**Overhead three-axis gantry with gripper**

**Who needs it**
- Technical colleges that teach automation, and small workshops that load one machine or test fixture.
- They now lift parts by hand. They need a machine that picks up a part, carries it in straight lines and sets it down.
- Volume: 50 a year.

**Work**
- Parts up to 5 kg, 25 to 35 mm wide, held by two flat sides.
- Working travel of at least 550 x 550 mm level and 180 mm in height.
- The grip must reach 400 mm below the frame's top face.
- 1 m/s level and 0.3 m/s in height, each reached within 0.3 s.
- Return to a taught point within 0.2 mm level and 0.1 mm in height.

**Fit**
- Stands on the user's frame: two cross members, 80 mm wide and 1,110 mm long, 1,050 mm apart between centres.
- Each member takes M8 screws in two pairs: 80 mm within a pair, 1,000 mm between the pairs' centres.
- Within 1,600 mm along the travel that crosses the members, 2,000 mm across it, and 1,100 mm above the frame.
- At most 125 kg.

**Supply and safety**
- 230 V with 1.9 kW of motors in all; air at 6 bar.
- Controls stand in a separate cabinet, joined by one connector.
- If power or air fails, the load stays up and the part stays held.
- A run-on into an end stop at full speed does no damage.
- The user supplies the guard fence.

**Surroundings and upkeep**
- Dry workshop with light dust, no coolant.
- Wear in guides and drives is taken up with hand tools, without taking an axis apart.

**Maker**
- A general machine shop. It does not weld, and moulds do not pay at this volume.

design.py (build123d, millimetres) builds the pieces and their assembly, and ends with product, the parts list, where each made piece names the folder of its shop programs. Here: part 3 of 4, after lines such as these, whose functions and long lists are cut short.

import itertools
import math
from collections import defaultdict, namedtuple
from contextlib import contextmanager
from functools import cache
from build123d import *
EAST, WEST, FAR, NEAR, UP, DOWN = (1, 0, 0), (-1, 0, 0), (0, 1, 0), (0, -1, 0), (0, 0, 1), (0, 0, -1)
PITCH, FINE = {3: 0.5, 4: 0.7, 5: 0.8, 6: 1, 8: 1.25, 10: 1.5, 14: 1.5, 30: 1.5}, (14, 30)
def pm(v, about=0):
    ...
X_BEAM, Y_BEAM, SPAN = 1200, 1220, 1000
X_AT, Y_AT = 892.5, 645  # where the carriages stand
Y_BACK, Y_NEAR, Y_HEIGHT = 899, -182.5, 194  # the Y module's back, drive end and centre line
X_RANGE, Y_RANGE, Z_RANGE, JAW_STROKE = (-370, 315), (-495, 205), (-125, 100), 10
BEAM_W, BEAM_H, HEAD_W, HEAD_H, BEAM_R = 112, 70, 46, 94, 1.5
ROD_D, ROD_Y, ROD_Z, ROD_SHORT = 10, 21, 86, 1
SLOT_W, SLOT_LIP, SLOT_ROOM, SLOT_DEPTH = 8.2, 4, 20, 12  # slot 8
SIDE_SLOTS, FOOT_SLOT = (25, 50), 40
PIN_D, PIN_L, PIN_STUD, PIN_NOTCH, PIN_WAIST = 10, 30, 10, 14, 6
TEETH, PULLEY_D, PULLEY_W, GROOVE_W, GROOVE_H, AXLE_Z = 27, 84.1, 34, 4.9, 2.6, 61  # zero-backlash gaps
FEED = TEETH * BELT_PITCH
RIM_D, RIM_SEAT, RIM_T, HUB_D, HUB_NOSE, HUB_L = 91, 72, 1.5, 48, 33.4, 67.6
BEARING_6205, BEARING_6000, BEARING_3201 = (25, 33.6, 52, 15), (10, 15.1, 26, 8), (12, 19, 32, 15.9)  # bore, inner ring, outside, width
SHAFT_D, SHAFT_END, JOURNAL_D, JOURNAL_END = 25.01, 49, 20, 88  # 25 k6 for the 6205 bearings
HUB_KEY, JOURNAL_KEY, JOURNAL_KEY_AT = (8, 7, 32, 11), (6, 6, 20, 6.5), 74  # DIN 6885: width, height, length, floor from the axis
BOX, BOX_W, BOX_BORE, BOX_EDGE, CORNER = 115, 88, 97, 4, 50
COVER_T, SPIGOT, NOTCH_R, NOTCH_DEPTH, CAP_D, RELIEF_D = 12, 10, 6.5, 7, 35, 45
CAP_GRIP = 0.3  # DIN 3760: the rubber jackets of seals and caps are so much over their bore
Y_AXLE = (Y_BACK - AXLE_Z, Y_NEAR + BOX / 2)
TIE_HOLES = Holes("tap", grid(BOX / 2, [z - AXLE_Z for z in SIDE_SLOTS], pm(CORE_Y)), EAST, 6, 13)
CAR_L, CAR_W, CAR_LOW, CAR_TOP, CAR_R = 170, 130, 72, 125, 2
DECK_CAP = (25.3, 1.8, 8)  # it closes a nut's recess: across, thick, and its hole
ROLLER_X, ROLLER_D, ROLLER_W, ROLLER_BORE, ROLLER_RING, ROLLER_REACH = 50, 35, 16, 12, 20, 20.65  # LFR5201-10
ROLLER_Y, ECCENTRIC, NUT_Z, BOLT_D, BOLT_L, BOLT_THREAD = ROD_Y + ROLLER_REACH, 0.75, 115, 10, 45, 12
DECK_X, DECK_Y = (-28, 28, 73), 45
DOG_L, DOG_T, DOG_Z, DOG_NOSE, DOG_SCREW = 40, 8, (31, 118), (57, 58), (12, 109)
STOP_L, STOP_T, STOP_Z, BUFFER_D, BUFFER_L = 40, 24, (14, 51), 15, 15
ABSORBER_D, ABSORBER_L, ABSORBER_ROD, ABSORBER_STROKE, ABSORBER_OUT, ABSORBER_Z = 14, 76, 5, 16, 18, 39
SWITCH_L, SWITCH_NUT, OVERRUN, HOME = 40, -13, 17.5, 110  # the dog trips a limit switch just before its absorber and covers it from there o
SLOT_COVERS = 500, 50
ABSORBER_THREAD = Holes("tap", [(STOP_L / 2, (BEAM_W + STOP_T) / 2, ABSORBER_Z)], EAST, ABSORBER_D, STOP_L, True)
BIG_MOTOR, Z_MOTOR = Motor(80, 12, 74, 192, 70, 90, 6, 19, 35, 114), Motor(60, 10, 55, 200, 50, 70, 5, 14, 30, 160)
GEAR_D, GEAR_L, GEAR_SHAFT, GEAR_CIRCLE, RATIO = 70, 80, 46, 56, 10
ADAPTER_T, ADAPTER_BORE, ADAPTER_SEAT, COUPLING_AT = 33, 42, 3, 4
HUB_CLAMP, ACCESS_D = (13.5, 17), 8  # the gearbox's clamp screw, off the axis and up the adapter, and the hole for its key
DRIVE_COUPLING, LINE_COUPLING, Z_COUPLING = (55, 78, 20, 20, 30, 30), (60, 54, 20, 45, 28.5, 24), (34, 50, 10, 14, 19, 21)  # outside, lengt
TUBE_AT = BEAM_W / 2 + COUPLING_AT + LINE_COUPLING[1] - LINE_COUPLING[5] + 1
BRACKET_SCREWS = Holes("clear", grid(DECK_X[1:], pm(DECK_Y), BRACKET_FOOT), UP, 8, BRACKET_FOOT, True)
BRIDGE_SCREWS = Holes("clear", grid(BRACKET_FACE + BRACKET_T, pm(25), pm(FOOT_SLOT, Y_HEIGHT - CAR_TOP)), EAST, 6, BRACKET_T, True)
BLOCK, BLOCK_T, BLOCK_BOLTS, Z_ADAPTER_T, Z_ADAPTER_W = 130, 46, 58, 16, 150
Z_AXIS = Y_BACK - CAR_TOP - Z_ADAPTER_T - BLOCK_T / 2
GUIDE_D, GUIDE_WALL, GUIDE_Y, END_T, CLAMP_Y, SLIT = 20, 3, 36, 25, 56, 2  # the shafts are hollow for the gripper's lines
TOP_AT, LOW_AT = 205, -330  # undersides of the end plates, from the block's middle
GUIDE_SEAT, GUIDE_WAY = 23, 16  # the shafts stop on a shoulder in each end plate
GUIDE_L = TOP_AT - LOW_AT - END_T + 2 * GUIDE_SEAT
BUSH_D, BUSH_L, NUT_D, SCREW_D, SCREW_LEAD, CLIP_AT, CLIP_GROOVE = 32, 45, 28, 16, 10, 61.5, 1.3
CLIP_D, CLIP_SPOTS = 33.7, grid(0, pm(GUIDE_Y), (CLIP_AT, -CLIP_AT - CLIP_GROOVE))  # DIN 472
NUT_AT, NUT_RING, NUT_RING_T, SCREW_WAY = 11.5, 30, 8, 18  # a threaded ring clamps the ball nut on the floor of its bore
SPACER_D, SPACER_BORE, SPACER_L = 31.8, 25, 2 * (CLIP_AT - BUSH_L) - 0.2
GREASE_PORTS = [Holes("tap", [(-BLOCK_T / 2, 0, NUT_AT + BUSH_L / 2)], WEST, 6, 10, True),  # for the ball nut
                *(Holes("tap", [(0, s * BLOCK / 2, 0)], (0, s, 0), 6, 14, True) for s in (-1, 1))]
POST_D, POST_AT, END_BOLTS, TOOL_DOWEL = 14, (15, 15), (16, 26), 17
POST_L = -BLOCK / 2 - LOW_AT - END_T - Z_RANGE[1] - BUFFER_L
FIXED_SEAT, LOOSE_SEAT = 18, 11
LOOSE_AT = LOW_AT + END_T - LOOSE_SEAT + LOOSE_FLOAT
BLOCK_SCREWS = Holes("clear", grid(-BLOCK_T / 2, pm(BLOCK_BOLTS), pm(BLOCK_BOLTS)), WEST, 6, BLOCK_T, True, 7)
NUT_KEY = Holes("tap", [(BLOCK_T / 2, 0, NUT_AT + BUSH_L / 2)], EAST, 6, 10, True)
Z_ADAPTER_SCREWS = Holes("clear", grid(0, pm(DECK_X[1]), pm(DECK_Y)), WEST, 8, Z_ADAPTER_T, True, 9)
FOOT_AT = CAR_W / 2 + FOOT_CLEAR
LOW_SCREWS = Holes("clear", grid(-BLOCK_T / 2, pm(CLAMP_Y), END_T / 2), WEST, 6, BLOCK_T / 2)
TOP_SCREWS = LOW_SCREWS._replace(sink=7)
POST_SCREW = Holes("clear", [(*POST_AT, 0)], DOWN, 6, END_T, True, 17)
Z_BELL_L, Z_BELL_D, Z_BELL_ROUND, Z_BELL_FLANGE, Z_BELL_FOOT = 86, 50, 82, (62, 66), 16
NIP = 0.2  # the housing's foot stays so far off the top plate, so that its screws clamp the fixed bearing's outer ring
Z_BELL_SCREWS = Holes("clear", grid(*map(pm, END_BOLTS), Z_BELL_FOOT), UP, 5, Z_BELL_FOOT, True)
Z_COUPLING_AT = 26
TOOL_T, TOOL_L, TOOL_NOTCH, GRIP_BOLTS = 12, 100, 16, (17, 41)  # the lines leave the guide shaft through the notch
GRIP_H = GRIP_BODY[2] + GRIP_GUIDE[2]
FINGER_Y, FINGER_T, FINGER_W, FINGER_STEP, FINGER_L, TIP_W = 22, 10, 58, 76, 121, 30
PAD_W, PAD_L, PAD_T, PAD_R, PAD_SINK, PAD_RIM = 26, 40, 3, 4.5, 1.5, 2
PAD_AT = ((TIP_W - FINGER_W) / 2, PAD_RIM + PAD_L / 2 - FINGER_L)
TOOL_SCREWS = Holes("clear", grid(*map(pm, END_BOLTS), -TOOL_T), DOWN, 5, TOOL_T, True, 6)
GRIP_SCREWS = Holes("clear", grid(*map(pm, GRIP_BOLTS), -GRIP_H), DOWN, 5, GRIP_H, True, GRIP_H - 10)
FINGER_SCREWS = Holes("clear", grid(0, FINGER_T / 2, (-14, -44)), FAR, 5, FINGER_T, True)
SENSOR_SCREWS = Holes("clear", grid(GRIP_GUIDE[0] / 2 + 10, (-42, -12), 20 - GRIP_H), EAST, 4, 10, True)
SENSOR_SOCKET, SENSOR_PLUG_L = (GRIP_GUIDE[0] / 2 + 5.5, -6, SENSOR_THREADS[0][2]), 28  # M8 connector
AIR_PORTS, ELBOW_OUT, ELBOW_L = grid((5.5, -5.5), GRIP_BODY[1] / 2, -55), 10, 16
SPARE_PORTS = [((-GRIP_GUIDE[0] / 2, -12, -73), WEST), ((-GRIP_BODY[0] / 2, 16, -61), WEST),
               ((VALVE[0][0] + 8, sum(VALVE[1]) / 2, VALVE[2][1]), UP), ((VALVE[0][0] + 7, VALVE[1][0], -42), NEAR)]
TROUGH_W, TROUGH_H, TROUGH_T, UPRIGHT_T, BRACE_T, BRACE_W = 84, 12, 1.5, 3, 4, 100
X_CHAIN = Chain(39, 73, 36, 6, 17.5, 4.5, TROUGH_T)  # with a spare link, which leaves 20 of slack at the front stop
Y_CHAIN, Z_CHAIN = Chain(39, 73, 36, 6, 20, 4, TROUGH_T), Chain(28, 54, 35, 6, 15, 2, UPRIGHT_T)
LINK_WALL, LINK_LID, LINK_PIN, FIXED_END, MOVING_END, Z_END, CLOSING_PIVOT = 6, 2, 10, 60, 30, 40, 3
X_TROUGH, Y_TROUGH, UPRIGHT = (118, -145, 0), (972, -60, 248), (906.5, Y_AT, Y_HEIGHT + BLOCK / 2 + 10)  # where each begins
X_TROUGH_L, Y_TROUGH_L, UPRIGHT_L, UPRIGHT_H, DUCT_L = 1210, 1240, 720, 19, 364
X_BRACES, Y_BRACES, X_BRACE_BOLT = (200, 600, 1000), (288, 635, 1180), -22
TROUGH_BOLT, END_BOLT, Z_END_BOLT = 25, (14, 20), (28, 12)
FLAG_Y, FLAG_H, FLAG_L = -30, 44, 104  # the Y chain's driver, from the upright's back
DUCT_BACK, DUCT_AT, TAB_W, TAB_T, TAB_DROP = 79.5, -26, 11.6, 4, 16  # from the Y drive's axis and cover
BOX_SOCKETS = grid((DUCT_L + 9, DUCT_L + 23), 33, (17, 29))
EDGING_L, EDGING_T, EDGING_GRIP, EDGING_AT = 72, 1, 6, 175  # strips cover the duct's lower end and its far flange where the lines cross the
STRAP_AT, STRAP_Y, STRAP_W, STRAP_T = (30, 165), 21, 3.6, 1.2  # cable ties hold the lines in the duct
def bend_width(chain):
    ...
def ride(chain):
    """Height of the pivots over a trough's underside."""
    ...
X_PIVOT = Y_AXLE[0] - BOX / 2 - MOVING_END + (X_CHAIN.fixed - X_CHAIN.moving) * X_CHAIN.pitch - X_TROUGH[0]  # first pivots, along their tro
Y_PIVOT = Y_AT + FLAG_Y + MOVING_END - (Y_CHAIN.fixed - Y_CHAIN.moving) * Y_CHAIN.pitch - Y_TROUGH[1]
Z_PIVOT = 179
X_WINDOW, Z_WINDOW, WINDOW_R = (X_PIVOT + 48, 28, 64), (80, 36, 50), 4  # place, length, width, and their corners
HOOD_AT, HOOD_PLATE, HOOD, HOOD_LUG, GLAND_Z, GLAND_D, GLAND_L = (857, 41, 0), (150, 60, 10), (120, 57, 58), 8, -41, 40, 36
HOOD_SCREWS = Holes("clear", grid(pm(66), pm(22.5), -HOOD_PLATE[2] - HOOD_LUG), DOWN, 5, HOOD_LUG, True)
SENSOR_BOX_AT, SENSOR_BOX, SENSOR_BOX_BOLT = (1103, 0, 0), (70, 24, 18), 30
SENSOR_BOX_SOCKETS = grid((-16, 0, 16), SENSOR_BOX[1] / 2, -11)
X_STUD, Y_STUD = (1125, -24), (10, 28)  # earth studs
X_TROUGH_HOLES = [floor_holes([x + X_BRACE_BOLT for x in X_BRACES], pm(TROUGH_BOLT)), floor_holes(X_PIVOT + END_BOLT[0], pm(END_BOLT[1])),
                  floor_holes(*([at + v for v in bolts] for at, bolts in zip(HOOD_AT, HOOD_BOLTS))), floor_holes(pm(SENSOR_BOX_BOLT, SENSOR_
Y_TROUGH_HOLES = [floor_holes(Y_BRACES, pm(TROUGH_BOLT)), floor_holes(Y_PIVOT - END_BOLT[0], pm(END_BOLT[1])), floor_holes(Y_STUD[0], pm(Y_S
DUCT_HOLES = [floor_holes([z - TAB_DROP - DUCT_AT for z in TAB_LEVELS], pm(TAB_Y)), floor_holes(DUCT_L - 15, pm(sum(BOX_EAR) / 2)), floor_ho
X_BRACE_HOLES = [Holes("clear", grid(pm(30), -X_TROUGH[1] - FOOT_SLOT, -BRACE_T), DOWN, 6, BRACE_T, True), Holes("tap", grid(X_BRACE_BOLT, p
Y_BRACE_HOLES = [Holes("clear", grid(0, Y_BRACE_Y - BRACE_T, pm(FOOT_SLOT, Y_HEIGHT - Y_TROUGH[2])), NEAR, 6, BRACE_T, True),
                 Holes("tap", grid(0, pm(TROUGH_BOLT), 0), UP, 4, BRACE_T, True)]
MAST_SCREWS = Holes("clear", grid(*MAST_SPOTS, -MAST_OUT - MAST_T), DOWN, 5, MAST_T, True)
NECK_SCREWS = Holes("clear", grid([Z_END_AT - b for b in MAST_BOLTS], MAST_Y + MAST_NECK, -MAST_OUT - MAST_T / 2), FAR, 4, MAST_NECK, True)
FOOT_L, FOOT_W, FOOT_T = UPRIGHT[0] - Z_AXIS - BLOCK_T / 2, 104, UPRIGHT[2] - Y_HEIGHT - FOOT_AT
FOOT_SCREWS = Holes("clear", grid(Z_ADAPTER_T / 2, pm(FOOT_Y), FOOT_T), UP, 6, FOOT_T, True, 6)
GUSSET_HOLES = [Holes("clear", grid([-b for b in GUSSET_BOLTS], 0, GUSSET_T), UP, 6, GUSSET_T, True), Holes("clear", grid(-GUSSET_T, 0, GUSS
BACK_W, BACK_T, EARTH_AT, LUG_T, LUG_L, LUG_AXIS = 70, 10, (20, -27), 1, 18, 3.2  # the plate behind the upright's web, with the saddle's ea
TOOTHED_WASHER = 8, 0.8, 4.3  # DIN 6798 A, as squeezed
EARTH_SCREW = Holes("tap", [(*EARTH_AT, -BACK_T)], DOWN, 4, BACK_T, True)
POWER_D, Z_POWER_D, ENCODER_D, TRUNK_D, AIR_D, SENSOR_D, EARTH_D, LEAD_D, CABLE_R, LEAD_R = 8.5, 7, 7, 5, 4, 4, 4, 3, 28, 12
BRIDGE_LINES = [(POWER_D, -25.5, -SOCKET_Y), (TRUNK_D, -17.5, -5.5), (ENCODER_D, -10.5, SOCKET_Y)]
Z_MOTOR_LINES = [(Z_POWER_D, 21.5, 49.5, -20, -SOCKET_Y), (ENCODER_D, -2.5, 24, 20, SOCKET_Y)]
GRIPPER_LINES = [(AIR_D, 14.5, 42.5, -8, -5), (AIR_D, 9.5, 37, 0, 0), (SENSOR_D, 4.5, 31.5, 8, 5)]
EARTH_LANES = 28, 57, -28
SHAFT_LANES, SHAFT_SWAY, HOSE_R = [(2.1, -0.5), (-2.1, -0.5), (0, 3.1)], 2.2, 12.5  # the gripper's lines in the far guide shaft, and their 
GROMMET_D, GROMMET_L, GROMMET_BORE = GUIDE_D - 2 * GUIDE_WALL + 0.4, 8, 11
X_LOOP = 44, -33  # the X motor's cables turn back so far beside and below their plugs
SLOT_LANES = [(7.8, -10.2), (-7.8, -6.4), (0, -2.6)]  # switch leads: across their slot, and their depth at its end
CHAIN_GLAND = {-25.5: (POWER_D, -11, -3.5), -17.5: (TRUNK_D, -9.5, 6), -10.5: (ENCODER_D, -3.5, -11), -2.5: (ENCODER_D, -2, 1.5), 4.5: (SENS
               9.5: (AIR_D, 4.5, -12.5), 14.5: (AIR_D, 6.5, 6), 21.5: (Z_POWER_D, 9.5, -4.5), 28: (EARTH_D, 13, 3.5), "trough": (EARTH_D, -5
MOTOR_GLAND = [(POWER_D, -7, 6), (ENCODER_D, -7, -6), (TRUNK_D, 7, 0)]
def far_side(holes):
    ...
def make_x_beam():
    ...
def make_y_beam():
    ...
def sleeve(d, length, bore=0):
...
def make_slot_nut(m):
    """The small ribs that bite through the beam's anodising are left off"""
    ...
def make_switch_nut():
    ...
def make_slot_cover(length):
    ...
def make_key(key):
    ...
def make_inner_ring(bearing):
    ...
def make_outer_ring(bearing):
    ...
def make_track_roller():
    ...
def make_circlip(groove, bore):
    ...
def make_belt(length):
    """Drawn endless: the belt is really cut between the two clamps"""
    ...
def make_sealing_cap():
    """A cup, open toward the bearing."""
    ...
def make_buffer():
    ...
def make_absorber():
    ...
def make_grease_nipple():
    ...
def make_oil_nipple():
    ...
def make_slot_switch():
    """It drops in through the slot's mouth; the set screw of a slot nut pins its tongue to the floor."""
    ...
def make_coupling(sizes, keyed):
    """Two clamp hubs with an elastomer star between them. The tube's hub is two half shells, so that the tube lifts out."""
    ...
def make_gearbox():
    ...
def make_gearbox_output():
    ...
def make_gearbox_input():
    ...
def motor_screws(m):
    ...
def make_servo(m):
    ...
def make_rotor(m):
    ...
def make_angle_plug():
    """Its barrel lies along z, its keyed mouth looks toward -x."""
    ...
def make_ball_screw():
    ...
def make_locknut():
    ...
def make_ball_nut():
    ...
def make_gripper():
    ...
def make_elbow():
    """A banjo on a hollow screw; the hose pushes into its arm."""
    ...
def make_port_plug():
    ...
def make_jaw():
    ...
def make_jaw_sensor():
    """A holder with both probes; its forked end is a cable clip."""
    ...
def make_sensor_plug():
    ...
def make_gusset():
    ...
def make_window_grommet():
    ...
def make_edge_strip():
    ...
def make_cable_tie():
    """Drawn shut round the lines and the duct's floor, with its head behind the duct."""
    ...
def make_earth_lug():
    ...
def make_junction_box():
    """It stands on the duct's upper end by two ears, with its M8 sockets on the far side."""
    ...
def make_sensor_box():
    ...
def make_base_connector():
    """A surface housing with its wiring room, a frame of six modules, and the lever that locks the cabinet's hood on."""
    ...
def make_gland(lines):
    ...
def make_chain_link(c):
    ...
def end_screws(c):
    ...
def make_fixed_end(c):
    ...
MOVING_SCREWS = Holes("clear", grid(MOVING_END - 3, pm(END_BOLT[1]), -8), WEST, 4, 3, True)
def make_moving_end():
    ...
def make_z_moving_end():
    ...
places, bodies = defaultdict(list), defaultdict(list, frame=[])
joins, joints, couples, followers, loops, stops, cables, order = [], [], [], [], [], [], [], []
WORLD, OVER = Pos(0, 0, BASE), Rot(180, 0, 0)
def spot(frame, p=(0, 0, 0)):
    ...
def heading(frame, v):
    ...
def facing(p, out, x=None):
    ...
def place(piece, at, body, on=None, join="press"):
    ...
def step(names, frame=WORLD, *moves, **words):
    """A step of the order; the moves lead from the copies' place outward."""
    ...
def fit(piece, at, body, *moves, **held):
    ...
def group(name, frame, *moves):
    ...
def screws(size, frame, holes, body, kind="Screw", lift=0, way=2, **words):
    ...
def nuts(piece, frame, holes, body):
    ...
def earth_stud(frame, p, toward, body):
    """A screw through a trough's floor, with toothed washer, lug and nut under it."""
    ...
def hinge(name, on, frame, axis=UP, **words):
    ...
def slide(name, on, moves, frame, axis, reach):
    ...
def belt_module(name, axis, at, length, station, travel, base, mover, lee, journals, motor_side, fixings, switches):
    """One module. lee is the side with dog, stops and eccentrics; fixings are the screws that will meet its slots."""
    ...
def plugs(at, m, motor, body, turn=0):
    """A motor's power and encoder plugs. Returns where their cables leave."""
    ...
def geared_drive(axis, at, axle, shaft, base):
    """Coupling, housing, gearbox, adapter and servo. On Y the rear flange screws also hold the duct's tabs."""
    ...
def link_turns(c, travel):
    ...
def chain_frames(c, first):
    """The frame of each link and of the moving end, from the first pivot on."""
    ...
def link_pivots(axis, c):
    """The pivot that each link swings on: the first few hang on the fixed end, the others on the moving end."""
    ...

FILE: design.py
def energy_chain(axis, c, first, base, mover):
    """Snaps the links in between the two ends. Returns each link's body and middle."""
    frames, turns, pivots = chain_frames(c, first), link_turns(c, 0), link_pivots(axis, c)
    row = [base, *pivots, mover]
    for name, frame in zip(pivots, frames):
        step(place("Z chain link" if c is Z_CHAIN else "Chain link", frame, name), in_place="opened")  # the cheeks spring open and snap over the pins
    for k in (*range(CLOSING_PIVOT), *range(len(pivots), CLOSING_PIVOT, -1)):
        name, on, pin = (row[k + 1], row[k], NEAR) if k < CLOSING_PIVOT else (row[k], row[k + 1], FAR)
        hinge(name, on, frames[k], pin, range=[-turns[k], 180 / c.bend - turns[k] + 2], limp=True)
    loops.append({"between": row[CLOSING_PIVOT:CLOSING_PIVOT + 2], "at": spot(frames[CLOSING_PIVOT]), "axis": heading(first, NEAR)})
    return [(name, frame * Pos(c.pitch / 2, 0, 0)) for name, frame in zip(pivots, frames)]


NEAR_MODULE, FAR_MODULE = WORLD, WORLD * Pos(0, SPAN, 0)
Y_FAR = Y_NEAR + Y_BEAM + 2 * BOX
Y_MODULE = WORLD * facing((Y_BACK, Y_FAR, Y_HEIGHT), WEST, NEAR)
X_DRIVE = WORLD * facing((X_BEAM + 1.5 * BOX, -BEAM_W / 2, AXLE_Z), NEAR, DOWN)
Y_DRIVE = WORLD * Pos(*Y_AXLE, Y_HEIGHT + BEAM_W / 2)
X_TRAY, Y_TRAY, Z_TRAY = WORLD * Pos(*X_TROUGH), WORLD * Pos(*Y_TROUGH) * Rot(0, 0, 90), WORLD * facing(UPRIGHT, WEST, UP)
DUCT = Y_DRIVE * facing((DUCT_BACK, 0, DUCT_AT), WEST, UP)
X_FIRST = X_TRAY * Pos(X_PIVOT, 0, ride(X_CHAIN)) * Rot(0, 0, 180)
Y_FIRST, Z_FIRST = Y_TRAY * Pos(Y_PIVOT, 0, ride(Y_CHAIN)), Z_TRAY * Pos(Z_PIVOT, 0, ride(Z_CHAIN))
X_LAST, Y_LAST, Z_LAST = (chain_frames(c, f)[-1] for c, f in ((X_CHAIN, X_FIRST), (Y_CHAIN, Y_FIRST), (Z_CHAIN, Z_FIRST)))
BRACKETS = [m * Pos(X_AT, 0, CAR_TOP) for m in (NEAR_MODULE, FAR_MODULE)]
TABLE = WORLD * Pos(Z_AXIS, Y_AT, Y_HEIGHT)
TOP, LOW = TABLE * Pos(0, 0, TOP_AT), TABLE * Pos(0, 0, LOW_AT)
GRIPPER, MAST = LOW * Pos(0, 0, -TOOL_T), TOP * facing((BLOCK_T / 2, 0, 0), WEST, UP)
Y_TRAVEL = (-Y_RANGE[1], -Y_RANGE[0])
X_SWITCHES, Y_SWITCHES = ((at + t[0] + OVERRUN - DOG_L / 2, at + t[1] - HOME, at + t[1] - OVERRUN + DOG_L / 2)
                          for at, t in ((X_AT, X_RANGE), (Y_FAR - Y_AT, Y_TRAVEL)))
COVER_FACE = Pos(0, 0, BEAM_W / 2)
CONNECTOR, X_BOX = X_TRAY * Pos(*HOOD_AT), X_TRAY * Pos(*SENSOR_BOX_AT)
GLANDS = [CONNECTOR * facing((s * HOOD[0] / 2, 0, GLAND_Z), (s, 0, 0), FAR) for s in (1, -1)]


def x_axis():
    slide("X", "frame", "bridge", WORLD * Pos(X_AT, SPAN / 2, ROD_Z), EAST, X_RANGE)
    braces = [X_TRAY * Pos(x, 0, 0) for x in X_BRACES]
    axle, shaft = belt_module("near X", "X", NEAR_MODULE, X_BEAM, X_AT, X_RANGE, "frame", "bridge", 1, (-1, 1), -1, [(b, X_BRACE_HOLES[0]) for b in braces], X_SWITCHES)
    hub = COVER_FACE * Pos(0, 0, COUPLING_AT)
    near = fit("Line coupling", axle * hub, "X shaft", (0, 0, 40), on=shaft, join="clamp")
    tube = fit("Connecting tube", axle * Pos(0, 0, TUBE_AT), "X shaft", (0, 0, 40), on=near, join="clamp")
    far = fit("Line coupling", axle * Pos(0, 0, SPAN) * OVER * hub, "X shaft", (0, 0, -40), on=tube, join="clamp")
    with group("far X module", WORLD, (0, 60, 0)):
        _, far_shaft = belt_module("far X", "X", FAR_MODULE, X_BEAM, X_AT, X_RANGE, "frame", "bridge", 1, (-1,), 0, [], ())
    joins.append([far, far_shaft, "clamp"])
    outlets = geared_drive("X", X_DRIVE, axle * OVER * COVER_FACE, shaft, "frame")
    for brace in braces:
        fit("X trough bracket", brace, "frame", (0, 0, -20))
        screws("M6x12", brace, X_BRACE_HOLES[0], "frame")
    fit("X trough", X_TRAY, "frame", (0, 0, 40))
    screws("M4x6", X_TRAY, X_TROUGH_HOLES[0], "frame", "Button screw")
    with group("base connector", CONNECTOR, (0, 0, -20)):
        fit("Connector plate", CONNECTOR, "frame")
        fit("Base connector", CONNECTOR, "frame", (0, 0, -20))
        screws("M5x16", CONNECTOR, HOOD_SCREWS, "frame")
        for piece, at in zip(("Chain gland", "Motor gland"), GLANDS):
            fit(piece, at, "frame", (0, 0, 15))
    screws("M4x10", X_TRAY, X_TROUGH_HOLES[2], "frame", "Button screw")
    fit("Sensor box", X_BOX, "frame", (0, 0, -20))
    screws("M4x10", X_TRAY, X_TROUGH_HOLES[3], "frame", "Button screw")
    step([place("Sensor plug", X_BOX * facing(p, FAR), "frame") for p in SENSOR_BOX_SOCKETS], X_BOX, (0, 10, 0))
    earth_stud(X_TRAY, X_STUD, WEST, "frame")
    fit("Chain fixed end", X_FIRST, "frame", (0, 0, 40))
    screws("M4x12", X_FIRST, end_screws(X_CHAIN), "frame")
    nuts("Nut M4", X_TRAY, X_TROUGH_HOLES[1], "frame")
    return outlets


def y_axis():
    slide("Y", "bridge", "saddle", WORLD * Pos(Y_BACK - ROD_Z, Y_AT, Y_HEIGHT), FAR, Y_RANGE)
    for k, bracket in enumerate(BRACKETS, 1):
        step([place("Dowel 6x16", bracket * Pos(0, y, -8), "bridge", f"Carriage-{k}") for y in pm(DECK_Y)], bracket, (0, 0, 15))
        fit("Bridge bracket", bracket, "bridge", (0, 0, 20))
        screws("M8x25", bracket, BRACKET_SCREWS, "bridge")
    braces = [Y_TRAY * Pos(x, 0, 0) for x in Y_BRACES]
    with group("Y module", WORLD, (0, 0, 150)):
        fixings = [(b, BRIDGE_SCREWS) for b in BRACKETS] + [(b, Y_BRACE_HOLES[0]) for b in braces]
        axle, shaft = belt_module("Y", "Y", Y_MODULE, Y_BEAM, Y_FAR - Y_AT, Y_TRAVEL, "bridge", "saddle", -1, (1,), 1, fixings, Y_SWITCHES)
    for bracket in BRACKETS:
        screws("M6x20", bracket, BRIDGE_SCREWS, "bridge")
    for brace in braces:
        fit("Y trough bracket", brace, "bridge", (0, -20, 0))
        screws("M6x12", brace, Y_BRACE_HOLES[0], "bridge")
    fit("Y trough", Y_TRAY, "bridge", (0, 0, 40))
    screws("M4x6", Y_TRAY, Y_TROUGH_HOLES[0], "bridge", "Button screw")
    fit("Chain fixed end", Y_FIRST, "bridge", (0, 0, 40))
    screws("M4x12", Y_FIRST, end_screws(Y_CHAIN), "bridge")
    nuts("Nut M4", Y_TRAY, Y_TROUGH_HOLES[1], "bridge")
    for (x, y, _), toward in zip(Y_TROUGH_HOLES[2].spots, (FAR, WEST)):
        earth_stud(Y_TRAY, (x, y), toward, "bridge")
    fit("Chain moving end", X_LAST, "bridge", (-20, 0, 0))
    screws("M4x10", X_LAST, MOVING_SCREWS, "bridge")
    outlets = geared_drive("Y", Y_DRIVE, axle * COVER_FACE, shaft, "bridge")
    with group("duct", DUCT, (0, 0, -15), (0, -120, 0)):
        duct = fit("Cable duct", DUCT, "bridge")
        for edge in (DUCT, DUCT * facing((EDGING_AT, TROUGH_W / 2 - TROUGH_T, TROUGH_H), FAR, DOWN)):
            fit("Edge strip", edge, "bridge", (-10, 0, 0), on=duct, join="clamp")
        fit("Junction box", DUCT, "bridge", (40, 0, 0))
        screws("M4x10", DUCT, far_side(DUCT_HOLES[1]), "bridge", "Button screw")
    screws("M4x6", DUCT, far_side(DUCT_HOLES[0]), "bridge", "Button screw")
    step([place("Sensor plug", DUCT * facing(p, FAR), "bridge") for p in BOX_SOCKETS], DUCT, (0, 10, 0))
    step([place("Cable tie", DUCT * Pos(x, 0, 0), "bridge", duct, "tie") for x in STRAP_AT], in_place="tied")
    return outlets


def z_table():
    block_copy = fit("Guide block", TABLE, "saddle")
    for y in pm(GUIDE_Y):
        bore = TABLE * Pos(0, y, -CLIP_AT)
        fit("Circlip 32", bore * OVER, "saddle", (0, 0, 10))
        for piece, z in (("Ball bushing", 0), ("Bushing spacer", BUSH_L), ("Ball bushing", BUSH_L + SPACER_L)):
            fit(piece, bore * Pos(0, 0, z), "saddle", (0, 0, BLOCK - z))
        fit("Circlip 32", TABLE * Pos(0, y, CLIP_AT), "saddle", (0, 0, 10))
    screw, nut = step([place("Ball screw", TABLE, "Z screw"), place("Ball nut", TABLE * Pos(0, 0, NUT_AT), "saddle")], TABLE, (0, 0, 400))
    fit("Nut ring, thread lock", TABLE * Pos(0, 0, NUT_AT + BUSH_L), "saddle", (0, 0, 230))
    fit("Set screw M6x10, thread lock", TABLE * facing((NUT_D / 2 + 8, *NUT_KEY.spots[0][1:]), EAST), "saddle", (0, 0, 15))
    for port in GREASE_PORTS:
        fit("Grease nipple", TABLE * facing(port.spots[0], port.out), "saddle", (0, 0, 10))
    shoulder = LOW * Pos(0, 0, END_T - GUIDE_SEAT)
    shafts = [fit("Guide shaft", shoulder * Pos(0, y, 0), "ram", (0, 0, 400)) for y in pm(GUIDE_Y)]

    def bearing(name, at, way):
        step([place(name + " outer", at, "ram"), place(name + " inner", at, "Z screw", screw)], at, (0, 0, way * 25))

    bearing("Floating bearing", TABLE * Pos(0, 0, LOOSE_AT), -1)
    for name, frame, way in (("Top plate", TOP, 1), ("Lower plate", LOW, -1)):
        with group(name.lower() + " set", frame, (0, 0, way * 200)):
            plate = fit(name, frame, "ram")
            if way > 0:
                bearing("Fixed bearing", frame * Pos(0, 0, END_T - FIXED_SEAT), way)
                pad = frame * Pos(*POST_AT, 0) * OVER
            else:
                fit("Stop post", frame * Pos(*POST_AT, END_T), "ram", (0, 0, 10))
                screws("M6x16", frame, POST_SCREW, "ram")
                pad = frame * Pos(*POST_AT, END_T + POST_L)
            stops.append({"joint": "Z", "at": Z_RANGE[way < 0], "between": [fit("Buffer", pad, "ram", (0, 0, 12)), block_copy]})
        screws("M6x35", frame, TOP_SCREWS if way > 0 else LOW_SCREWS, "ram")
        joins.extend([shaft, plate, "clamp"] for shaft in shafts)
    for piece, y, shaft in zip(("Shaft plug", "Shaft grommet"), pm(GUIDE_Y), shafts):
        fit(piece, shoulder * Pos(0, y, GUIDE_L - GROMMET_L), "ram", (0, 0, 15), on=shaft)
    fit("Shaft grommet", shoulder * Pos(0, GUIDE_Y, 0), "ram", (0, 0, -15), on=shafts[1])
    fit("Locknut", TOP * Pos(0, 0, END_T - FIXED_SEAT + BEARING_3201[3]), "Z screw", (0, 0, 55))
    hinge("Z screw", "ram", TOP)
    couples.append({"follows": "Z screw", "drive": "Z", "ratio": 360 / SCREW_LEAD, "between": [screw, nut], "unit": True})


def z_axis():
    slide("Z", "saddle", "ram", TABLE, UP, Z_RANGE)
    adapter = TABLE * Pos(BLOCK_T / 2, 0, 0)
    step([place("Dowel 6x16", adapter * facing((Z_ADAPTER_T + 8, 0, z), WEST), "saddle", "Carriage-3") for z in pm(DECK_Y)], adapter, (-15, 0, 0))
    fit("Z adapter", adapter, "saddle", (-20, 0, 0))
    screws("M8x20", adapter, Z_ADAPTER_SCREWS, "saddle")
    step([place("Dowel 6x16", adapter * facing((8, y, 0), WEST), "saddle", "Z adapter-1") for y in pm(BLOCK_BOLTS)], adapter, (-15, 0, 0))
    foot = adapter * Pos(0, 0, FOOT_AT)
    corner = foot * Pos(FOOT_L - UPRIGHT_T, 0, FOOT_T)
    with group("upright", foot, (0, 0, 60)):
        fit("Upright foot", foot, "saddle")
        fit("Gusset", corner, "saddle", (0, 0, 20))
        screws("M6x12", corner, GUSSET_HOLES[0], "saddle")
        upright = fit("Upright", Z_TRAY, "saddle", (0, 0, -30))
        fit("Back plate", Z_TRAY, "saddle", (0, 0, -20))
        screws("M6x16", corner, GUSSET_HOLES[1], "saddle")
        for piece, z in (("Toothed washer", 0), ("Earth lug", TOOTHED_WASHER[1])):
            fit(piece, Z_TRAY * facing(EARTH_SCREW.spots[0], DOWN, EAST) * Pos(0, 0, z), "saddle", (0, 0, 10))
        screws("M4x10", Z_TRAY, EARTH_SCREW, "saddle", lift=TOOTHED_WASHER[1] + LUG_T)
        fit("Window grommet", Z_TRAY * Pos(Z_WINDOW[0], 0, 0), "saddle", (0, 0, -15), on=upright, join="snap")
        fit("Z chain fixed end", Z_FIRST, "saddle", (0, 0, 30))
        fit("Chain driver", Z_TRAY * Pos(Z_PIVOT - Z_END_BOLT[0], 0, 0), "saddle", (0, 0, -20))
        screws("M4x12", Z_FIRST, end_screws(Z_CHAIN), "saddle")
        fit("Chain moving end", Y_LAST, "saddle", (-20, 0, 0))
        screws("M4x8", Y_LAST, MOVING_SCREWS, "saddle")
    screws("M6x16", foot, FOOT_SCREWS, "saddle")
    with group("Z table", TABLE, (-40, 0, 0)):
        z_table()
    screws("M6x50", TABLE, BLOCK_SCREWS, "saddle")
    bell = TOP * Pos(0, 0, END_T + NIP)
    fit("Z coupling housing", bell, "ram", (0, 0, 60))
    for x, y, z in Z_BELL_SCREWS.spots:
        fit("Screw M5x25", bell * Pos(x, y, z), "ram", (0, 0, 27), (0, y, 0))
    motor = bell * Pos(0, 0, Z_BELL_L)
    with group("Z motor", motor, (0, 0, 70)):
        case, rotor = step([place("Z servo motor", motor, "ram"), place("Z servo rotor", motor, "Z screw")])
        coupling = fit("Z coupling", bell * Pos(0, 0, Z_COUPLING_AT), "Z screw", (0, 0, -30), on=rotor, join="clamp")
    joins.append([coupling, "Ball screw-1", "clamp"])
    for x, y, z in motor_screws(Z_MOTOR).spots:
        fit("Screw M5x20", motor * Pos(x, y, z), "ram", (0, 0, 22), (0, 2 * y, 0))
    outlets = plugs(motor, Z_MOTOR, case, "ram")
    fit("Mast spacer", MAST, "ram", (0, 40, 0))
    fit("Chain mast", MAST, "ram", (0, 40, 0))
    screws("M5x45", MAST, MAST_SCREWS, "ram")
    fit("Z chain moving end", Z_LAST, "ram", (0, -30, 0))
    screws("M4x20", MAST, NECK_SCREWS, "ram")
    return outlets


def tool():
    step([place("Dowel 6x28", LOW * Pos(x, 0, -20), "ram", "Lower plate-1") for x in pm(TOOL_DOWEL)], LOW, (0, 0, -15))
    fit("Gripper adapter", LOW, "ram", (0, 0, -30))
    screws("M5x16", LOW, TOOL_SCREWS, "ram")
    halves = {"far jaw": GRIPPER, "near jaw": GRIPPER * Rot(0, 0, 180)}
    step([place("Gripper", GRIPPER, "ram"), *(place("Gripper jaw", at, name) for name, at in halves.items())], GRIPPER, (0, 0, -20))
    screws("M5x20", GRIPPER, GRIP_SCREWS, "ram")
    step([place("Elbow fitting", GRIPPER * facing(p, FAR, UP), "ram") for p in AIR_PORTS], GRIPPER, (0, 15, 0))
    for port in SPARE_PORTS:
        fit("Port plug", GRIPPER * facing(*port), "ram", (0, 0, 8))
    fit("Jaw sensor", GRIPPER, "ram", (20, 0, 0))
    screws("M4x16", GRIPPER, SENSOR_SCREWS, "ram")
    fit("Sensor plug", GRIPPER * facing(SENSOR_SOCKET, FAR), "ram", (0, 0, 10))
    for s, (name, at) in zip((1, -1), halves.items()):
        finger = GRIPPER * Pos(0, s * (FINGER_Y + FINGER_T / 2), -GRIP_H - 2)
        with group(name + " finger", finger, (0, s * 30, 0)):
            blade = fit("Finger" if s > 0 else "Near finger", finger, name)
            fit("Finger pad", finger * facing((PAD_AT[0], s * (PAD_SINK - FINGER_T / 2), PAD_AT[1]), (0, -s, 0), EAST), name, (0, 0, 10), on=blade, join="glue")
        screws("M5x20", finger, FINGER_SCREWS if s > 0 else far_side(FINGER_SCREWS), name)
        slide("grip" if s > 0 else name, "ram", name, at * Pos(0, 30, 18 - GRIP_H), (0, -s, 0), (0, JAW_STROKE))
    couples.append({"follows": "near jaw", "drive": "grip", "ratio": 1, "between": ["Gripper jaw-2", "Gripper jaw-1"], "unit": True})


def way(body, frame, *points):
    """A stretch of a cable: points on one body, each with its direction."""
    return [[body, spot(frame, p), heading(frame, Vector(v).normalized())] for p, v in points]


def cable(d, *stretches):
    cables.append({"d": d, "finish": "black rubber", "through": [p for stretch in stretches for p in stretch]})


def in_chain(links, lane):
    return [p for body, middle in links for p in way(body, middle, ((0, lane, 0), EAST))]


def in_slot(body, module, lee, switches, k, end):
    """A switch's lead runs past the other switches and leaves the slot at the beam's end."""
    slot, (lane, depth), x = module * facing((0, lee * BEAM_W / 2, SIDE_SLOTS[1]), (0, lee, 0), EAST), SLOT_LANES[k], switches[k] + SWITCH_L / 2
    beside = [((s, lane, -9), EAST) for s in (x + 30, end - 64) if lane or x + 30 < s]
    return way(body, slot, ((x, 0, -8), EAST), *beside, ((end - 42, 0, depth), EAST), ((end - 2, 0, depth + SLOT_DEPTH + 0.4), EAST))


def in_gland(gland, hole, direction):
    """A line's way through a gland of the base connector: UP leads out of it, DOWN into it."""
    return way("frame", gland, *[((*hole[1:], z), direction) for z in (-8, GLAND_L)][::direction[2]])


def in_lug(body, lug, direction):
    return way(body, lug, *[((x, 0, LUG_AXIS), direction) for x in (LUG_L - 6, LUG_L)][::direction[0]])


def wiring(outlets, links):
    r, (x_lug, y_lug_in, y_lug_out, saddle_lug) = CABLE_R, places["Earth lug"]
    front, duct = Y_AXLE[0] - BOX / 2 - 7.5, Y_AXLE[0] + DUCT_BACK - TROUGH_T - EDGING_T
    under, box = ride(X_CHAIN) + bend_width(X_CHAIN) - 2 * r, Y_HEIGHT + BEAM_W / 2 + DUCT_AT + DUCT_L
    level, gate, riser = Y_TROUGH[2] + ride(Y_CHAIN), UPRIGHT[2] + Z_WINDOW[0], UPRIGHT[0] - ride(Z_CHAIN)
    top, drop = level + bend_width(Y_CHAIN), Y_AT + FLAG_Y + 7.5

    def to_bridge(lane):
        """From the base connector through the X chain, and under the Y drive's housing."""
        y, rise = X_TROUGH[1] + lane, X_WINDOW[0] + 6
        low = GLAND_Z + CHAIN_GLAND[lane][2]
        return (in_gland(GLANDS[0], CHAIN_GLAND[lane], UP)
                + way("frame", X_TRAY, ((rise - 110, lane + HOOD_AT[1], low), EAST), ((rise + low + 6, lane - 0.6 * (low + 6), low), (1, -0.6, 0)),
                      ((rise, lane, -6), UP), ((rise - 6 - ride(X_CHAIN), lane, ride(X_CHAIN)), WEST))
                + in_chain(links["X"], -lane)
                + way("bridge", WORLD, ((front - r, y, under + 2 * r), EAST), ((front, y, under + r), DOWN), ((front + r, y + 0.2 * lane, under), EAST)))

    def to_riser(lane, across, y_lane):
        """On behind the Y drive, and up toward the Y trough."""
        x, y = Y_TROUGH[0] + y_lane, Y_AXLE[1] + across
        return to_bridge(lane) + way("bridge", WORLD, ((duct - 3 - r, y, under), EAST), ((x - r, y, under), EAST), ((x, y, under + r), UP))

    def in_y_chain(y_lane):
        x = Y_TROUGH[0] + y_lane
        return in_chain(links["Y"], -y_lane) + way("saddle", WORLD, ((x, drop + r, top), NEAR), ((x, drop, top - r), DOWN))

    def to_saddle(lane, across, y_lane):
        """On through the Y chain, and down out of its moving end."""
        x, y = Y_TROUGH[0] + y_lane, Y_AXLE[1] + across
        return to_riser(lane, across, y_lane) + way("bridge", WORLD, ((x, y, level - r), UP), ((x, y + r, level), FAR)) + in_y_chain(y_lane)

    def to_box(d, across, k):
        """Up the duct, out over its far flange, and into a plug of the junction box."""
        (x, face, z), start, bend = BOX_SOCKETS[k], 112 - 10 * k, 16 + 7 * (k // 2)
        plug = face + SENSOR_PLUG_L
        return way("bridge", DUCT, ((start - 30, across, TROUGH_T + EDGING_T + d / 2), EAST), ((135, across, 15 + 4 * (k % 2)), EAST),
                   ((start + 78, TROUGH_W / 2, 17 + 6 * (k % 2)), (1, 1, 0)), ((260, plug + bend, z), EAST), ((x - bend, plug + bend, z), EAST), ((x, plug, z), NEAR))

    def to_gland(k, z, past):
        """Along the base connector's far side, and round into its second gland."""
        (_, u, v), x, y = MOTOR_GLAND[k], -HOOD[0] / 2 - GLAND_L - past, HOOD[1] / 2 + 7
        across = Vector(0, u - y, GLAND_Z - v - z)
        return (way("frame", CONNECTOR, ((-x, y, z), WEST), ((x, y, z), WEST), ((x - across.length / 2, y + across.Y / 2, z + across.Z / 2), across), ((x, u, GLAND_Z - v), EAST))
                + in_gland(GLANDS[1], MOTOR_GLAND[k], DOWN))

    def to_ram(lane, across, y_lane, z_lane):
        """On through the upright's window and the Z chain."""
        return (to_saddle(lane, across, y_lane) + way("saddle", WORLD, ((riser + r, Y_AT + z_lane, gate), WEST), ((riser, Y_AT + z_lane, gate + r), UP))
                + in_chain(links["Z"], z_lane))

    # X motor and the X switches' box: fixed cables
    for k, (outlet, low, past) in enumerate(zip(outlets["X"], (-16, -26), (24, 12))):
        (x, y, z), (side, down), lane = spot(WORLD.inverse() * outlet), X_LOOP, X_TROUGH[1] + HOOD_AT[1] + HOOD[1] / 2 + 7
        cable(MOTOR_GLAND[k][0], way("frame", WORLD, ((x, y, z), NEAR), ((x + side / 2, y - math.hypot(side, down) / 2, z + down / 2), (side, 0, down)), ((x + side, y, z + down), FAR),
                                     ((x + side, lane - 50, low), FAR), ((x + side - 50, lane, low), WEST)), to_gland(k, low, past))
    cable(TRUNK_D, way("frame", X_BOX, ((-SENSOR_BOX[0] / 2, 0, -12), WEST), ((-60, 30, -14), FAR), ((-90, 66, -30), (-1, 0.4, -0.7))), to_gland(2, -54, 2))
    # Y motor and the junction box, up the duct
    for (d, lane, across), outlet in zip(BRIDGE_LINES, (outlets["Y"][0], None, outlets["Y"][1])):
        x, y = duct - d / 2, Y_AXLE[1] + across
        end = way("bridge", WORLD, ((x, y, box - 190), UP)) + way("bridge", outlet, ((0, 0, 0), DOWN)) if outlet else to_box(d, across, 0)
        cable(d, to_bridge(lane), way("bridge", WORLD, ((x - r, y, under), EAST), ((x, y, under + r), UP)), end)
    # Earth: to the X trough; to the Y trough, and on from there to the saddle
    cable(EARTH_D, in_gland(GLANDS[0], CHAIN_GLAND["trough"], UP), way("frame", x_lug, ((70, 0, 12), (-1, 0, -0.2))), in_lug("frame", x_lug, WEST))
    cable(EARTH_D, to_riser(*EARTH_LANES), way("bridge", y_lug_in, ((LUG_L + 16, 0, LUG_AXIS + 16), DOWN)), in_lug("bridge", y_lug_in, WEST))
    loop = (ride(Y_CHAIN) + TOOTHED_WASHER[1] + LUG_AXIS) / 2
    cable(EARTH_D, in_lug("bridge", y_lug_out, EAST), way("bridge", y_lug_out, ((LUG_L + loop, 0, LUG_AXIS - loop), DOWN), ((LUG_L, 0, LUG_AXIS - 2 * loop), WEST)),
          in_y_chain(EARTH_LANES[2]), in_lug("saddle", saddle_lug, WEST))
    # Z motor
    for (d, *lanes), outlet in zip(Z_MOTOR_LINES, outlets["Z"]):
        cable(d, to_ram(*lanes), way("ram", outlet, ((0, 0, 0), DOWN)))
    # Gripper: round the encoder plug, down the far guide shaft, and out through the adapter's notch
    for (d, *lanes), (u, v), port in zip(GRIPPER_LINES, SHAFT_LANES, (*AIR_PORTS, None)):
        bend, y, z = HOSE_R, GUIDE_Y + v - SHAFT_SWAY, 3 + v
        bundle = TOP * Pos(1.25 * u, 1.25 * v, 0)
        if port:
            x, out, mouth = port[0], port[1] + ELBOW_OUT, port[2] + ELBOW_L
            end = ((x, out, mouth), DOWN), ((x, out, mouth - 10), DOWN)
        else:
            x, face, low = SENSOR_SOCKET
            end = ((14, 63, -32), (1, 0, -1)), ((x, 46, -64), (0, -1, -1)), ((x, face + SENSOR_PLUG_L, low), NEAR)
        cable(d, to_ram(*lanes), way("ram", Z_LAST, ((14, lanes[-1], 0), EAST)),
              way("ram", bundle, ((32, 2 + 0.4 * lanes[-1], 366), (-0.1, 0.2, -1)), ((33, 20, 326), (0.15, 0.5, -1)), ((39, 33, 285), DOWN)),
              way("ram", TOP, ((u, GUIDE_Y + v, END_T + Z_BELL_L), DOWN)),
              way("ram", GRIPPER, ((u, GUIDE_Y + v, 80), DOWN), ((u, y, z + bend), DOWN), ((u, y + bend, z), FAR), ((u, y + 2 * bend, z - bend), DOWN), *end))
    # Limit and home switches
    for k, (_, depth) in enumerate(SLOT_LANES):
        out, r = depth + SLOT_DEPTH + 0.4, LEAD_R
        x, y, z = BOX + X_BEAM + 18 + 4 * k, BEAM_W / 2, 1.8  # under the pulley housing, above the mounting face
        (sx, face, sz), bend = SENSOR_BOX_SOCKETS[k], r + 4 * (2 - k)
        lane = face + SENSOR_PLUG_L + bend
        cable(LEAD_D, in_slot("frame", NEAR_MODULE, 1, X_SWITCHES, k, BOX + X_BEAM),
              way("frame", WORLD, ((x, y + 10, z + 26), DOWN), ((x, y + 10, z + 10), DOWN), ((x, y, z), NEAR), ((x, -y, z), NEAR), ((x - 40, X_TROUGH[1] + lane, -6), WEST)),
              way("frame", X_BOX, ((sx + bend, lane, sz), WEST), ((sx, face + SENSOR_PLUG_L, sz), NEAR)))
        x, y, z = Y_BACK - SIDE_SLOTS[1], Y_AXLE[1] + 3.5 * k, Y_HEIGHT - BEAM_W / 2 - out
        cable(LEAD_D, in_slot("bridge", Y_MODULE, -1, Y_SWITCHES, k, BOX + Y_BEAM),
              way("bridge", WORLD, ((x, y + r, z), NEAR), ((x + r, y, z), EAST), ((duct - LEAD_D / 2 - r, y, z), EAST), ((duct - LEAD_D / 2, y, z + r), UP)), to_box(LEAD_D, 3.5 * k, k + 1))

def pick_and_place():
    """Fetches a part, carries it across and sets it down, in short steps so that the chains roll with their axes."""
    poses = [(0.5, 0, 0, 75, 0), (1, -350, -445, 75, 0), (0.6, -350, -445, -25, 0), (0.2, -350, -445, -25, 10), (0.6, -350, -445, 75, 10),  # seconds, X, Y, Z, grip
             (1.2, 260, 155, 75, 10), (0.6, 260, 155, -25, 10), (0.2, 260, 155, -25, 0), (0.6, 260, 155, 75, 0), (0.6, 0, 0, 75, 0), (0.5, 0, 0, 0, 0)]
    show, last = [], (0, 0, 0, 0)
    for seconds, *goal in poses:
        count = math.ceil(max(abs(b - a) for a, b in zip(last, goal)) / 12.5)
        for k in range(1, count + 1):
            x, y, z, grip = (a + (b - a) * k / count for a, b in zip(last, goal))
            move = {"X": x, "Y": y, "Z": z, "grip": grip}
            for axis, c, travel in (("X", X_CHAIN, -x), ("Y", Y_CHAIN, y), ("Z", Z_CHAIN, z)):
                move.update({name: link_turns(c, travel)[k] - link_turns(c, 0)[k] for name, k in link_pivots(axis, c).items()})
            show.append({"move": {name: round(v, 5) for name, v in move.items()}, "seconds": round(seconds / count, 3), "steady": True})
        last = goal
    return show


def made(folder, material="aluminium 6061-T6", finish="aluminium", **words):
    return {"folder": folder, "material": material, "finish": finish, **words}


def bought(name, material, grams, finish=None, **words):
    return {"bought": name, "material": material, "grams": grams, "finish": finish or material, **words}


def threads(d, spots, way, length, male=False, pitch=None):
    return [{"male": male, "d": d, "pitch": pitch or PITCH[d], "from": list(p), "to": list(Vector(p) + Vector(way) * length)} for p in spots]


def close_fits(sets, seat=None, floor=None):
    """Dowel holes and bores, cut on the mill in one set-up for each face; and a floor that places a bearing, measured from the piece's seat."""
    features = [{"at": list(Vector(p) - Vector(h.out) * h.depth / 2), "d": h.d, "size": "H7", "position": 0.02 if h.kind == "ream" else 0.03}
                for h in sets if h.kind in ("ream", "bore") for p in h.spots]
    return {"general": "ISO 2768-mK", **({"datums": [seat], "features": [*features, {"at": floor, "place": 0.05}]} if seat else {"features": features})}


def copies(name, piece):
    return [at * piece for at in places[name]]


if __name__ == "__main__":
    outlets = {"X": x_axis(), "Y": y_axis(), "Z": z_axis()}
    tool()
    links = {"X": energy_chain("X", X_CHAIN, X_FIRST, "frame", "bridge"), "Y": energy_chain("Y", Y_CHAIN, Y_FIRST, "bridge", "saddle"),
             "Z": energy_chain("Z", Z_CHAIN, Z_FIRST, "saddle", "ram")}
    wiring(outlets, links)
    assembly = Compound(children=[
        *copies("X beam", make_x_beam()),  # X beam
        *copies("Y beam", make_y_beam()),  # Y beam
        *copies("X guide rod", make_x_rod()),  # X guide rod
        *copies("Y guide rod", make_y_rod()),  # Y guide rod
        *copies("Pulley housing", make_pulley_housing()),  # Pulley housing
        *copies("Y drive housing", make_y_drive_housing()),  # Y drive housing
        *copies("Tie pin", make_tie_pin()),  # Tie pin
        *copies("Side cover", make_side_cover()),  # Side cover
        *copies("Drive cover", make_drive_cover()),  # Drive cover
        *copies("Pulley", make_pulley()),  # Pulley
        *copies("Idler shaft", make_idler_shaft()),  # Idler shaft
        *copies("Drive shaft", make_drive_shaft()),  # Drive shaft
        *copies("Through shaft", make_through_shaft()),  # Through shaft
        *copies("Carriage", make_carriage()),  # Carriage
        *copies("Roller bolt", make_roller_bolt()),  # Roller bolt
        *copies("Eccentric bolt", make_eccentric_bolt()),  # Eccentric bolt
        *copies("Belt anchor", make_belt_anchor()),  # Belt anchor
        *copies("Clamp body", make_clamp_body()),  # Clamp body
        *copies("Toothed plate", make_toothed_plate()),  # Toothed plate
        *copies("Wiper cap", make_wiper_cap()),  # Wiper cap
        *copies("Scraper plate", make_scraper_plate()),  # Scraper plate
        *copies("Felt", make_felt()),  # Felt
        *copies("Switch dog", make_switch_dog()),  # Switch dog
        *copies("Stop block", make_stop_block()),  # Stop block
        *copies("Coupling housing", make_coupling_housing()),  # Coupling housing
        *copies("Motor adapter", make_motor_adapter()),  # Motor adapter
        *copies("Connecting tube", make_connecting_tube()),  # Connecting tube
        *copies("Bridge bracket", make_bridge_bracket()),  # Bridge bracket
        *copies("Z adapter", make_z_adapter()),  # Z adapter
        *copies("Guide block", make_guide_block()),  # Guide block
        *copies("Bushing spacer", make_bushing_spacer()),  # Bushing spacer
        *copies("Nut ring, thread lock", make_nut_ring()),  # Nut ring, thread lock
        *copies("Guide shaft", make_guide_shaft()),  # Guide shaft
        *copies("Top plate", make_top_plate()),  # Top plate
        *copies("Lower plate", make_lower_plate()),  # Lower plate
        *copies("Stop post", make_stop_post()),  # Stop post
        *copies("Z coupling housing", make_z_coupling_housing()),  # Z coupling housing
        *copies("Gripper adapter", make_gripper_adapter()),  # Gripper adapter
        *copies("Finger", make_finger()),  # Finger
        *copies("Near finger", make_near_finger()),  # Near finger
        *copies("Finger pad", make_finger_pad()),  # Finger pad
        *copies("Upright foot", make_upright_foot()),  # Upright foot
        *copies("X trough", make_x_trough()),  # X trough
        *copies("Y trough", make_y_trough()),  # Y trough
        *copies("Upright", make_upright()),  # Upright
        *copies("Cable duct", make_cable_duct()),  # Cable duct
        *copies("X trough bracket", make_x_trough_bracket()),  # X trough bracket
        *copies("Y trough bracket", make_y_trough_bracket()),  # Y trough bracket
        *copies("Duct tab", make_duct_tab()),  # Duct tab
        *copies("Chain driver", make_chain_driver()),  # Chain driver
        *copies("Chain mast", make_chain_mast()),  # Chain mast
        *copies("Mast spacer", make_mast_spacer()),  # Mast spacer
        *copies("Back plate", make_back_plate()),  # Back plate
        *copies("Connector plate", make_connector_plate()),  # Connector plate
        *copies("Track roller", make_track_roller()),  # Track roller
        *copies("Oil nipple", make_oil_nipple()),  # Oil nipple
        *copies("Buffer", make_buffer()),  # Buffer
        *copies("Shock absorber", make_absorber()),  # Shock absorber
        *copies("Absorber rod", sleeve(ABSORBER_ROD, 2 * ABSORBER_STROKE)),  # Absorber rod
        *copies("Absorber nut", make_nut(ABSORBER_D, 19, 6)),  # Absorber nut
        *copies("Grease nipple", make_grease_nipple()),  # Grease nipple
        *copies("Deck cap", sleeve(*DECK_CAP)),  # Deck cap
        *copies("Access plug", sleeve(ACCESS_D + CAP_GRIP, 6)),  # Access plug
        *copies("Port plug", make_port_plug()),  # Port plug
        *copies("Gearbox", make_gearbox()),  # Gearbox
        *copies("Gearbox output", make_gearbox_output()),  # Gearbox output
        *copies("Gearbox input", make_gearbox_input()),  # Gearbox input
        *copies("Ball screw", make_ball_screw()),  # Ball screw
        *copies("Ball nut", make_ball_nut()),  # Ball nut
        *copies("Gripper", make_gripper()),  # Gripper
        *copies("Jaw sensor", make_jaw_sensor()),  # Jaw sensor
        *copies("Sensor plug", make_sensor_plug()),  # Sensor plug
        *copies("Elbow fitting", make_elbow()),  # Elbow fitting
        *copies("Window grommet", make_window_grommet()),  # Window grommet
        *copies("Edge strip", make_edge_strip()),  # Edge strip
        *copies("Cable tie", make_cable_tie()),  # Cable tie
        *copies("Earth lug", make_earth_lug()),  # Earth lug
        *copies("Toothed washer", sleeve(*TOOTHED_WASHER)),  # Toothed washer
        *copies("Gusset", make_gusset()),  # Gusset
        *copies("Junction box", make_junction_box()),  # Junction box
        *copies("Base connector", make_base_connector()),  # Base connector
        *copies("Chain gland", make_gland(CHAIN_GLAND.values())),  # Chain gland
        *copies("Motor gland", make_gland(MOTOR_GLAND)),  # Motor gland
        *copies("Sensor box", make_sensor_box()),  # Sensor box
        *copies("Slot nut", make_slot_nut(6)),  # Slot nut
        *copies("Slot nut M8", make_slot_nut(8)),  # Slot nut M8
        *copies("Mounting nut", make_slot_nut(8)),  # Mounting nut
        *copies("Switch nut", make_switch_nut()),  # Switch nut
        *copies("Slot cover", make_slot_cover(SLOT_COVERS[0])),  # Slot cover
        *copies("Short slot cover", make_slot_cover(SLOT_COVERS[1])),  # Short slot cover
        *copies("X belt", make_belt(X_BEAM)),  # X belt
        *copies("Y belt", make_belt(Y_BEAM)),  # Y belt
        *copies("Pulley flange", sleeve(RIM_D, RIM_T, RIM_SEAT)),  # Pulley flange
        *copies("Pulley bearing inner", make_inner_ring(BEARING_6205)),  # Pulley bearing inner
        *copies("Pulley bearing outer", make_outer_ring(BEARING_6205)),  # Pulley bearing outer
        *copies("Floating bearing inner", make_inner_ring(BEARING_6000)),  # Floating bearing inner
        *copies("Floating bearing outer", make_outer_ring(BEARING_6000)),  # Floating bearing outer
        *copies("Fixed bearing inner", make_inner_ring(BEARING_3201)),  # Fixed bearing inner
        *copies("Fixed bearing outer", make_outer_ring(BEARING_3201)),  # Fixed bearing outer
        *copies("Track roller inner", sleeve(ROLLER_RING, ROLLER_W, ROLLER_BORE)),  # Track roller inner
        *copies("Sealing cap", make_sealing_cap()),  # Sealing cap
        *copies("Shaft plug", sleeve(GROMMET_D, GROMMET_L)),  # Shaft plug
        *copies("Shaft grommet", sleeve(GROMMET_D, GROMMET_L, GROMMET_BORE)),  # Shaft grommet
        *copies("Shaft seal", sleeve(CAP_D + CAP_GRIP, 6, JOURNAL_D)),  # Shaft seal
        *copies("Hub key", make_key(HUB_KEY)),  # Hub key
        *copies("Journal key", make_key(JOURNAL_KEY)),  # Journal key
        *copies("Limit switch", make_slot_switch()),  # Limit switch
        *copies("Drive coupling", make_coupling(DRIVE_COUPLING, 2)),  # Drive coupling
        *copies("Line coupling", make_coupling(LINE_COUPLING, 1)),  # Line coupling
        *copies("Z coupling", make_coupling(Z_COUPLING, 0)),  # Z coupling
        *copies("Servo motor", make_servo(BIG_MOTOR)),  # Servo motor
        *copies("Servo rotor", make_rotor(BIG_MOTOR)),  # Servo rotor
        *copies("Z servo motor", make_servo(Z_MOTOR)),  # Z servo motor
        *copies("Z servo rotor", make_rotor(Z_MOTOR)),  # Z servo rotor
        *copies("Power plug", make_angle_plug()),  # Power plug
        *copies("Encoder plug", make_angle_plug()),  # Encoder plug
        *copies("Locknut", make_locknut()),  # Locknut
        *copies("Ball bushing", sleeve(BUSH_D, BUSH_L, GUIDE_D + 0.04)),  # Ball bushing
        *copies("Circlip 32", make_circlip(CLIP_D, 27)),  # Circlip 32
        *copies("Gripper jaw", make_jaw()),  # Gripper jaw
        *copies("Chain link", make_chain_link(X_CHAIN)),  # Chain link
        *copies("Chain fixed end", make_fixed_end(X_CHAIN)),  # Chain fixed end
        *copies("Chain moving end", make_moving_end()),  # Chain moving end
        *copies("Z chain link", make_chain_link(Z_CHAIN)),  # Z chain link
        *copies("Z chain fixed end", make_fixed_end(Z_CHAIN)),  # Z chain fixed end
        *copies("Z chain moving end", make_z_moving_end()),  # Z chain moving end
        *copies("Cone set screw", make_set_screw(6, 10, 1.5)),  # Cone set screw
        *copies("Set screw M4x10", make_set_screw(4, 10, 3.1)),  # Set screw M4x10
        *copies("Set screw M6x10, thread lock", make_set_screw(6, 10, 4.8)),  # Set screw M6x10, thread lock
        *copies("Button screw M4x6, thread lock", make_button_screw(4, 6)),  # Button screw M4x6, thread lock
        *copies("Button screw M4x10, thread lock", make_button_screw(4, 10)),  # Button screw M4x10, thread lock
        *copies("Button screw M6x12, thread lock", make_button_screw(6, 12)),  # Button screw M6x12, thread lock
        *copies("Nut M4", make_nut(4, 7, 3.2)),  # Nut M4
        *copies("Nut M10, thread lock", make_nut(10, 16, 5)),  # Nut M10, thread lock
        *copies("Washer M10", sleeve(20, 2, 10.5)),  # Washer M10
        *copies("Dowel 6x16", make_dowel(16)),  # Dowel 6x16
        *copies("Dowel 6x28", make_dowel(28)),  # Dowel 6x28
        *copies("Screw M4x8, thread lock", make_cap_screw(4, 8)),  # Screw M4x8, thread lock
        *copies("Screw M4x10, thread lock", make_cap_screw(4, 10)),  # Screw M4x10, thread lock
        *copies("Screw M4x12, thread lock", make_cap_screw(4, 12)),  # Screw M4x12, thread lock
        *copies("Screw M4x16, thread lock", make_cap_screw(4, 16)),  # Screw M4x16, thread lock
        *copies("Screw M4x20, thread lock", make_cap_screw(4, 20)),  # Screw M4x20, thread lock
        *copies("Screw M5x16", make_cap_screw(5, 16)),  # Screw M5x16
        *copies("Screw M5x20", make_cap_screw(5, 20)),  # Screw M5x20
        *copies("Screw M5x25", make_cap_screw(5, 25)),  # Screw M5x25
        *copies("Screw M5x45", make_cap_screw(5, 45)),  # Screw M5x45
        *copies("Screw M5x70, thread lock", make_cap_screw(5, 70)),  # Screw M5x70, thread lock
        *copies("Screw M6x12, thread lock", make_cap_screw(6, 12)),  # Screw M6x12, thread lock
        *copies("Screw M6x16, thread lock", make_cap_screw(6, 16)),  # Screw M6x16, thread lock
        *copies("Screw M6x20", make_cap_screw(6, 20)),  # Screw M6x20
        *copies("Screw M6x25", make_cap_screw(6, 25)),  # Screw M6x25
        *copies("Screw M6x35", make_cap_screw(6, 35)),  # Screw M6x35
        *copies("Screw M6x50", make_cap_screw(6, 50)),  # Screw M6x50
        *copies("Screw M8x20", make_cap_screw(8, 20)),  # Screw M8x20
        *copies("Screw M8x25", make_cap_screw(8, 25)),  # Screw M8x25
        *copies("Screw M8x35", make_cap_screw(8, 35)),  # Screw M8x35
    ])

    EXTRUDED, SHAFTING, GALVANISED, BLACK = "aluminium 6063-T6", "hardened shaft steel", "galvanised steel DX51D", "#2e2e30 plastic"
    SERVO = "AC servo motor 80 mm, 230 V 750 W, 2.4 N m (7.2 peak), 3000 rpm, with multi-turn absolute encoder"
    Z_SERVO = "AC servo motor 60 mm, 230 V 400 W, 1.27 N m (3.8 peak), 3000 rpm, with multi-turn absolute encoder and 24 V brake 1.3 N m"
    GEARBOX, BALL_SCREW = "planetary gearbox 10:1, size 70, 28 N m (50 peak), 8 arcmin, with input clamp hub", "rolled ball screw 16 x 10 with cylindrical nut, ends machined"
    ROLLER, FIXED = "track roller bearing LFR5201-10-2Z", "double-row angular contact ball bearing 3201-2RS"
    PARALLEL = "pneumatic parallel gripper, cylinder bore 40, 6 bar, 10 mm a jaw, rack and pinion, with pressure-holding valve"
    WIDE, SLIM = "energy chain 73 x 36 R75, closed by snap-open lids", "energy chain 54 x 35 R55, with snap-open crossbars"
    ABSORBER = "hydraulic shock absorber M14 x 1.5, stroke 16, 25 J, with return spring and fixed stop"
    PULL = 2 * math.pi * RATIO * 0.95 / FEED * 1000  # N at the belt for each N m at the motor; the drives allow 4.5 N m at most
    product = {
        "name": "Three-axis linear gantry robot",
        "yearly": 50,
        "pieces": {
            "X beam": made("x_beam", EXTRUDED, set=True),
            "Y beam": made("y_beam", EXTRUDED, set=True),
            "X guide rod": made("x_rod", SHAFTING, "chrome"),
            "Y guide rod": made("y_rod", SHAFTING, "chrome"),
            "Pulley housing": made("pulley_housing", EXTRUDED, threads=threads(6, TIE_HOLES.spots, WEST, PIN_STUD)),
            "Y drive housing": made("y_drive_housing", EXTRUDED, threads=threads(6, TIE_HOLES.spots, WEST, PIN_STUD)),
            "Tie pin": made("tie_pin", "free-cutting steel 11SMnPb30", "zinc steel", threads=threads(6, [(0, 0, -2)], DOWN, PIN_STUD - 2, True)),
            "Side cover": made("side_cover"),
            "Drive cover": made("drive_cover"),
            "Pulley": made("pulley"),
            "Idler shaft": made("idler_shaft", "steel C45", "steel"),
            "Drive shaft": made("drive_shaft", "steel C45", "steel"),
            "Through shaft": made("through_shaft", "steel C45", "steel"),
            "Carriage": made("carriage", EXTRUDED),
            "Roller bolt": made("roller_bolt", "alloy steel 42CrMo4", "blackened steel", threads=threads(BOLT_D, [(0, 0, BOLT_L)], DOWN, BOLT_THREAD, True)),
            "Eccentric bolt": made("eccentric_bolt", "alloy steel 42CrMo4", "blackened steel", threads=threads(BOLT_D, [(0, 0, BOLT_L)], DOWN, BOLT_THREAD, True)),
            "Belt anchor": made("belt_anchor", "steel C45", "blackened steel"),
            "Clamp body": made("clamp_body"),
            "Toothed plate": made("toothed_plate", "steel C45", "blackened steel"),
            "Wiper cap": made("wiper_cap", "acetal (POM)", "black plastic"),
            "Scraper plate": made("scraper_plate", "steel DC01", "blackened steel"),
            "Felt": made("felt", "felt", "felt"),
            "Switch dog": made("switch_dog", "steel C45", "zinc steel"),
            "Stop block": made("stop_block", threads=threads(ABSORBER_D, ABSORBER_THREAD.spots, WEST, STOP_L)),
            "Coupling housing": made("coupling_housing"),
            "Motor adapter": made("motor_adapter"),
            "Connecting tube": made("connecting_tube"),
            "Bridge bracket": made("bridge_bracket", EXTRUDED),
            "Z adapter": made("z_adapter"),
            "Guide block": made("guide_block", threads=threads(NUT_RING, [(0, 0, BLOCK / 2)], DOWN, NUT_RING_T + 3)),
            "Bushing spacer": made("bushing_spacer"),
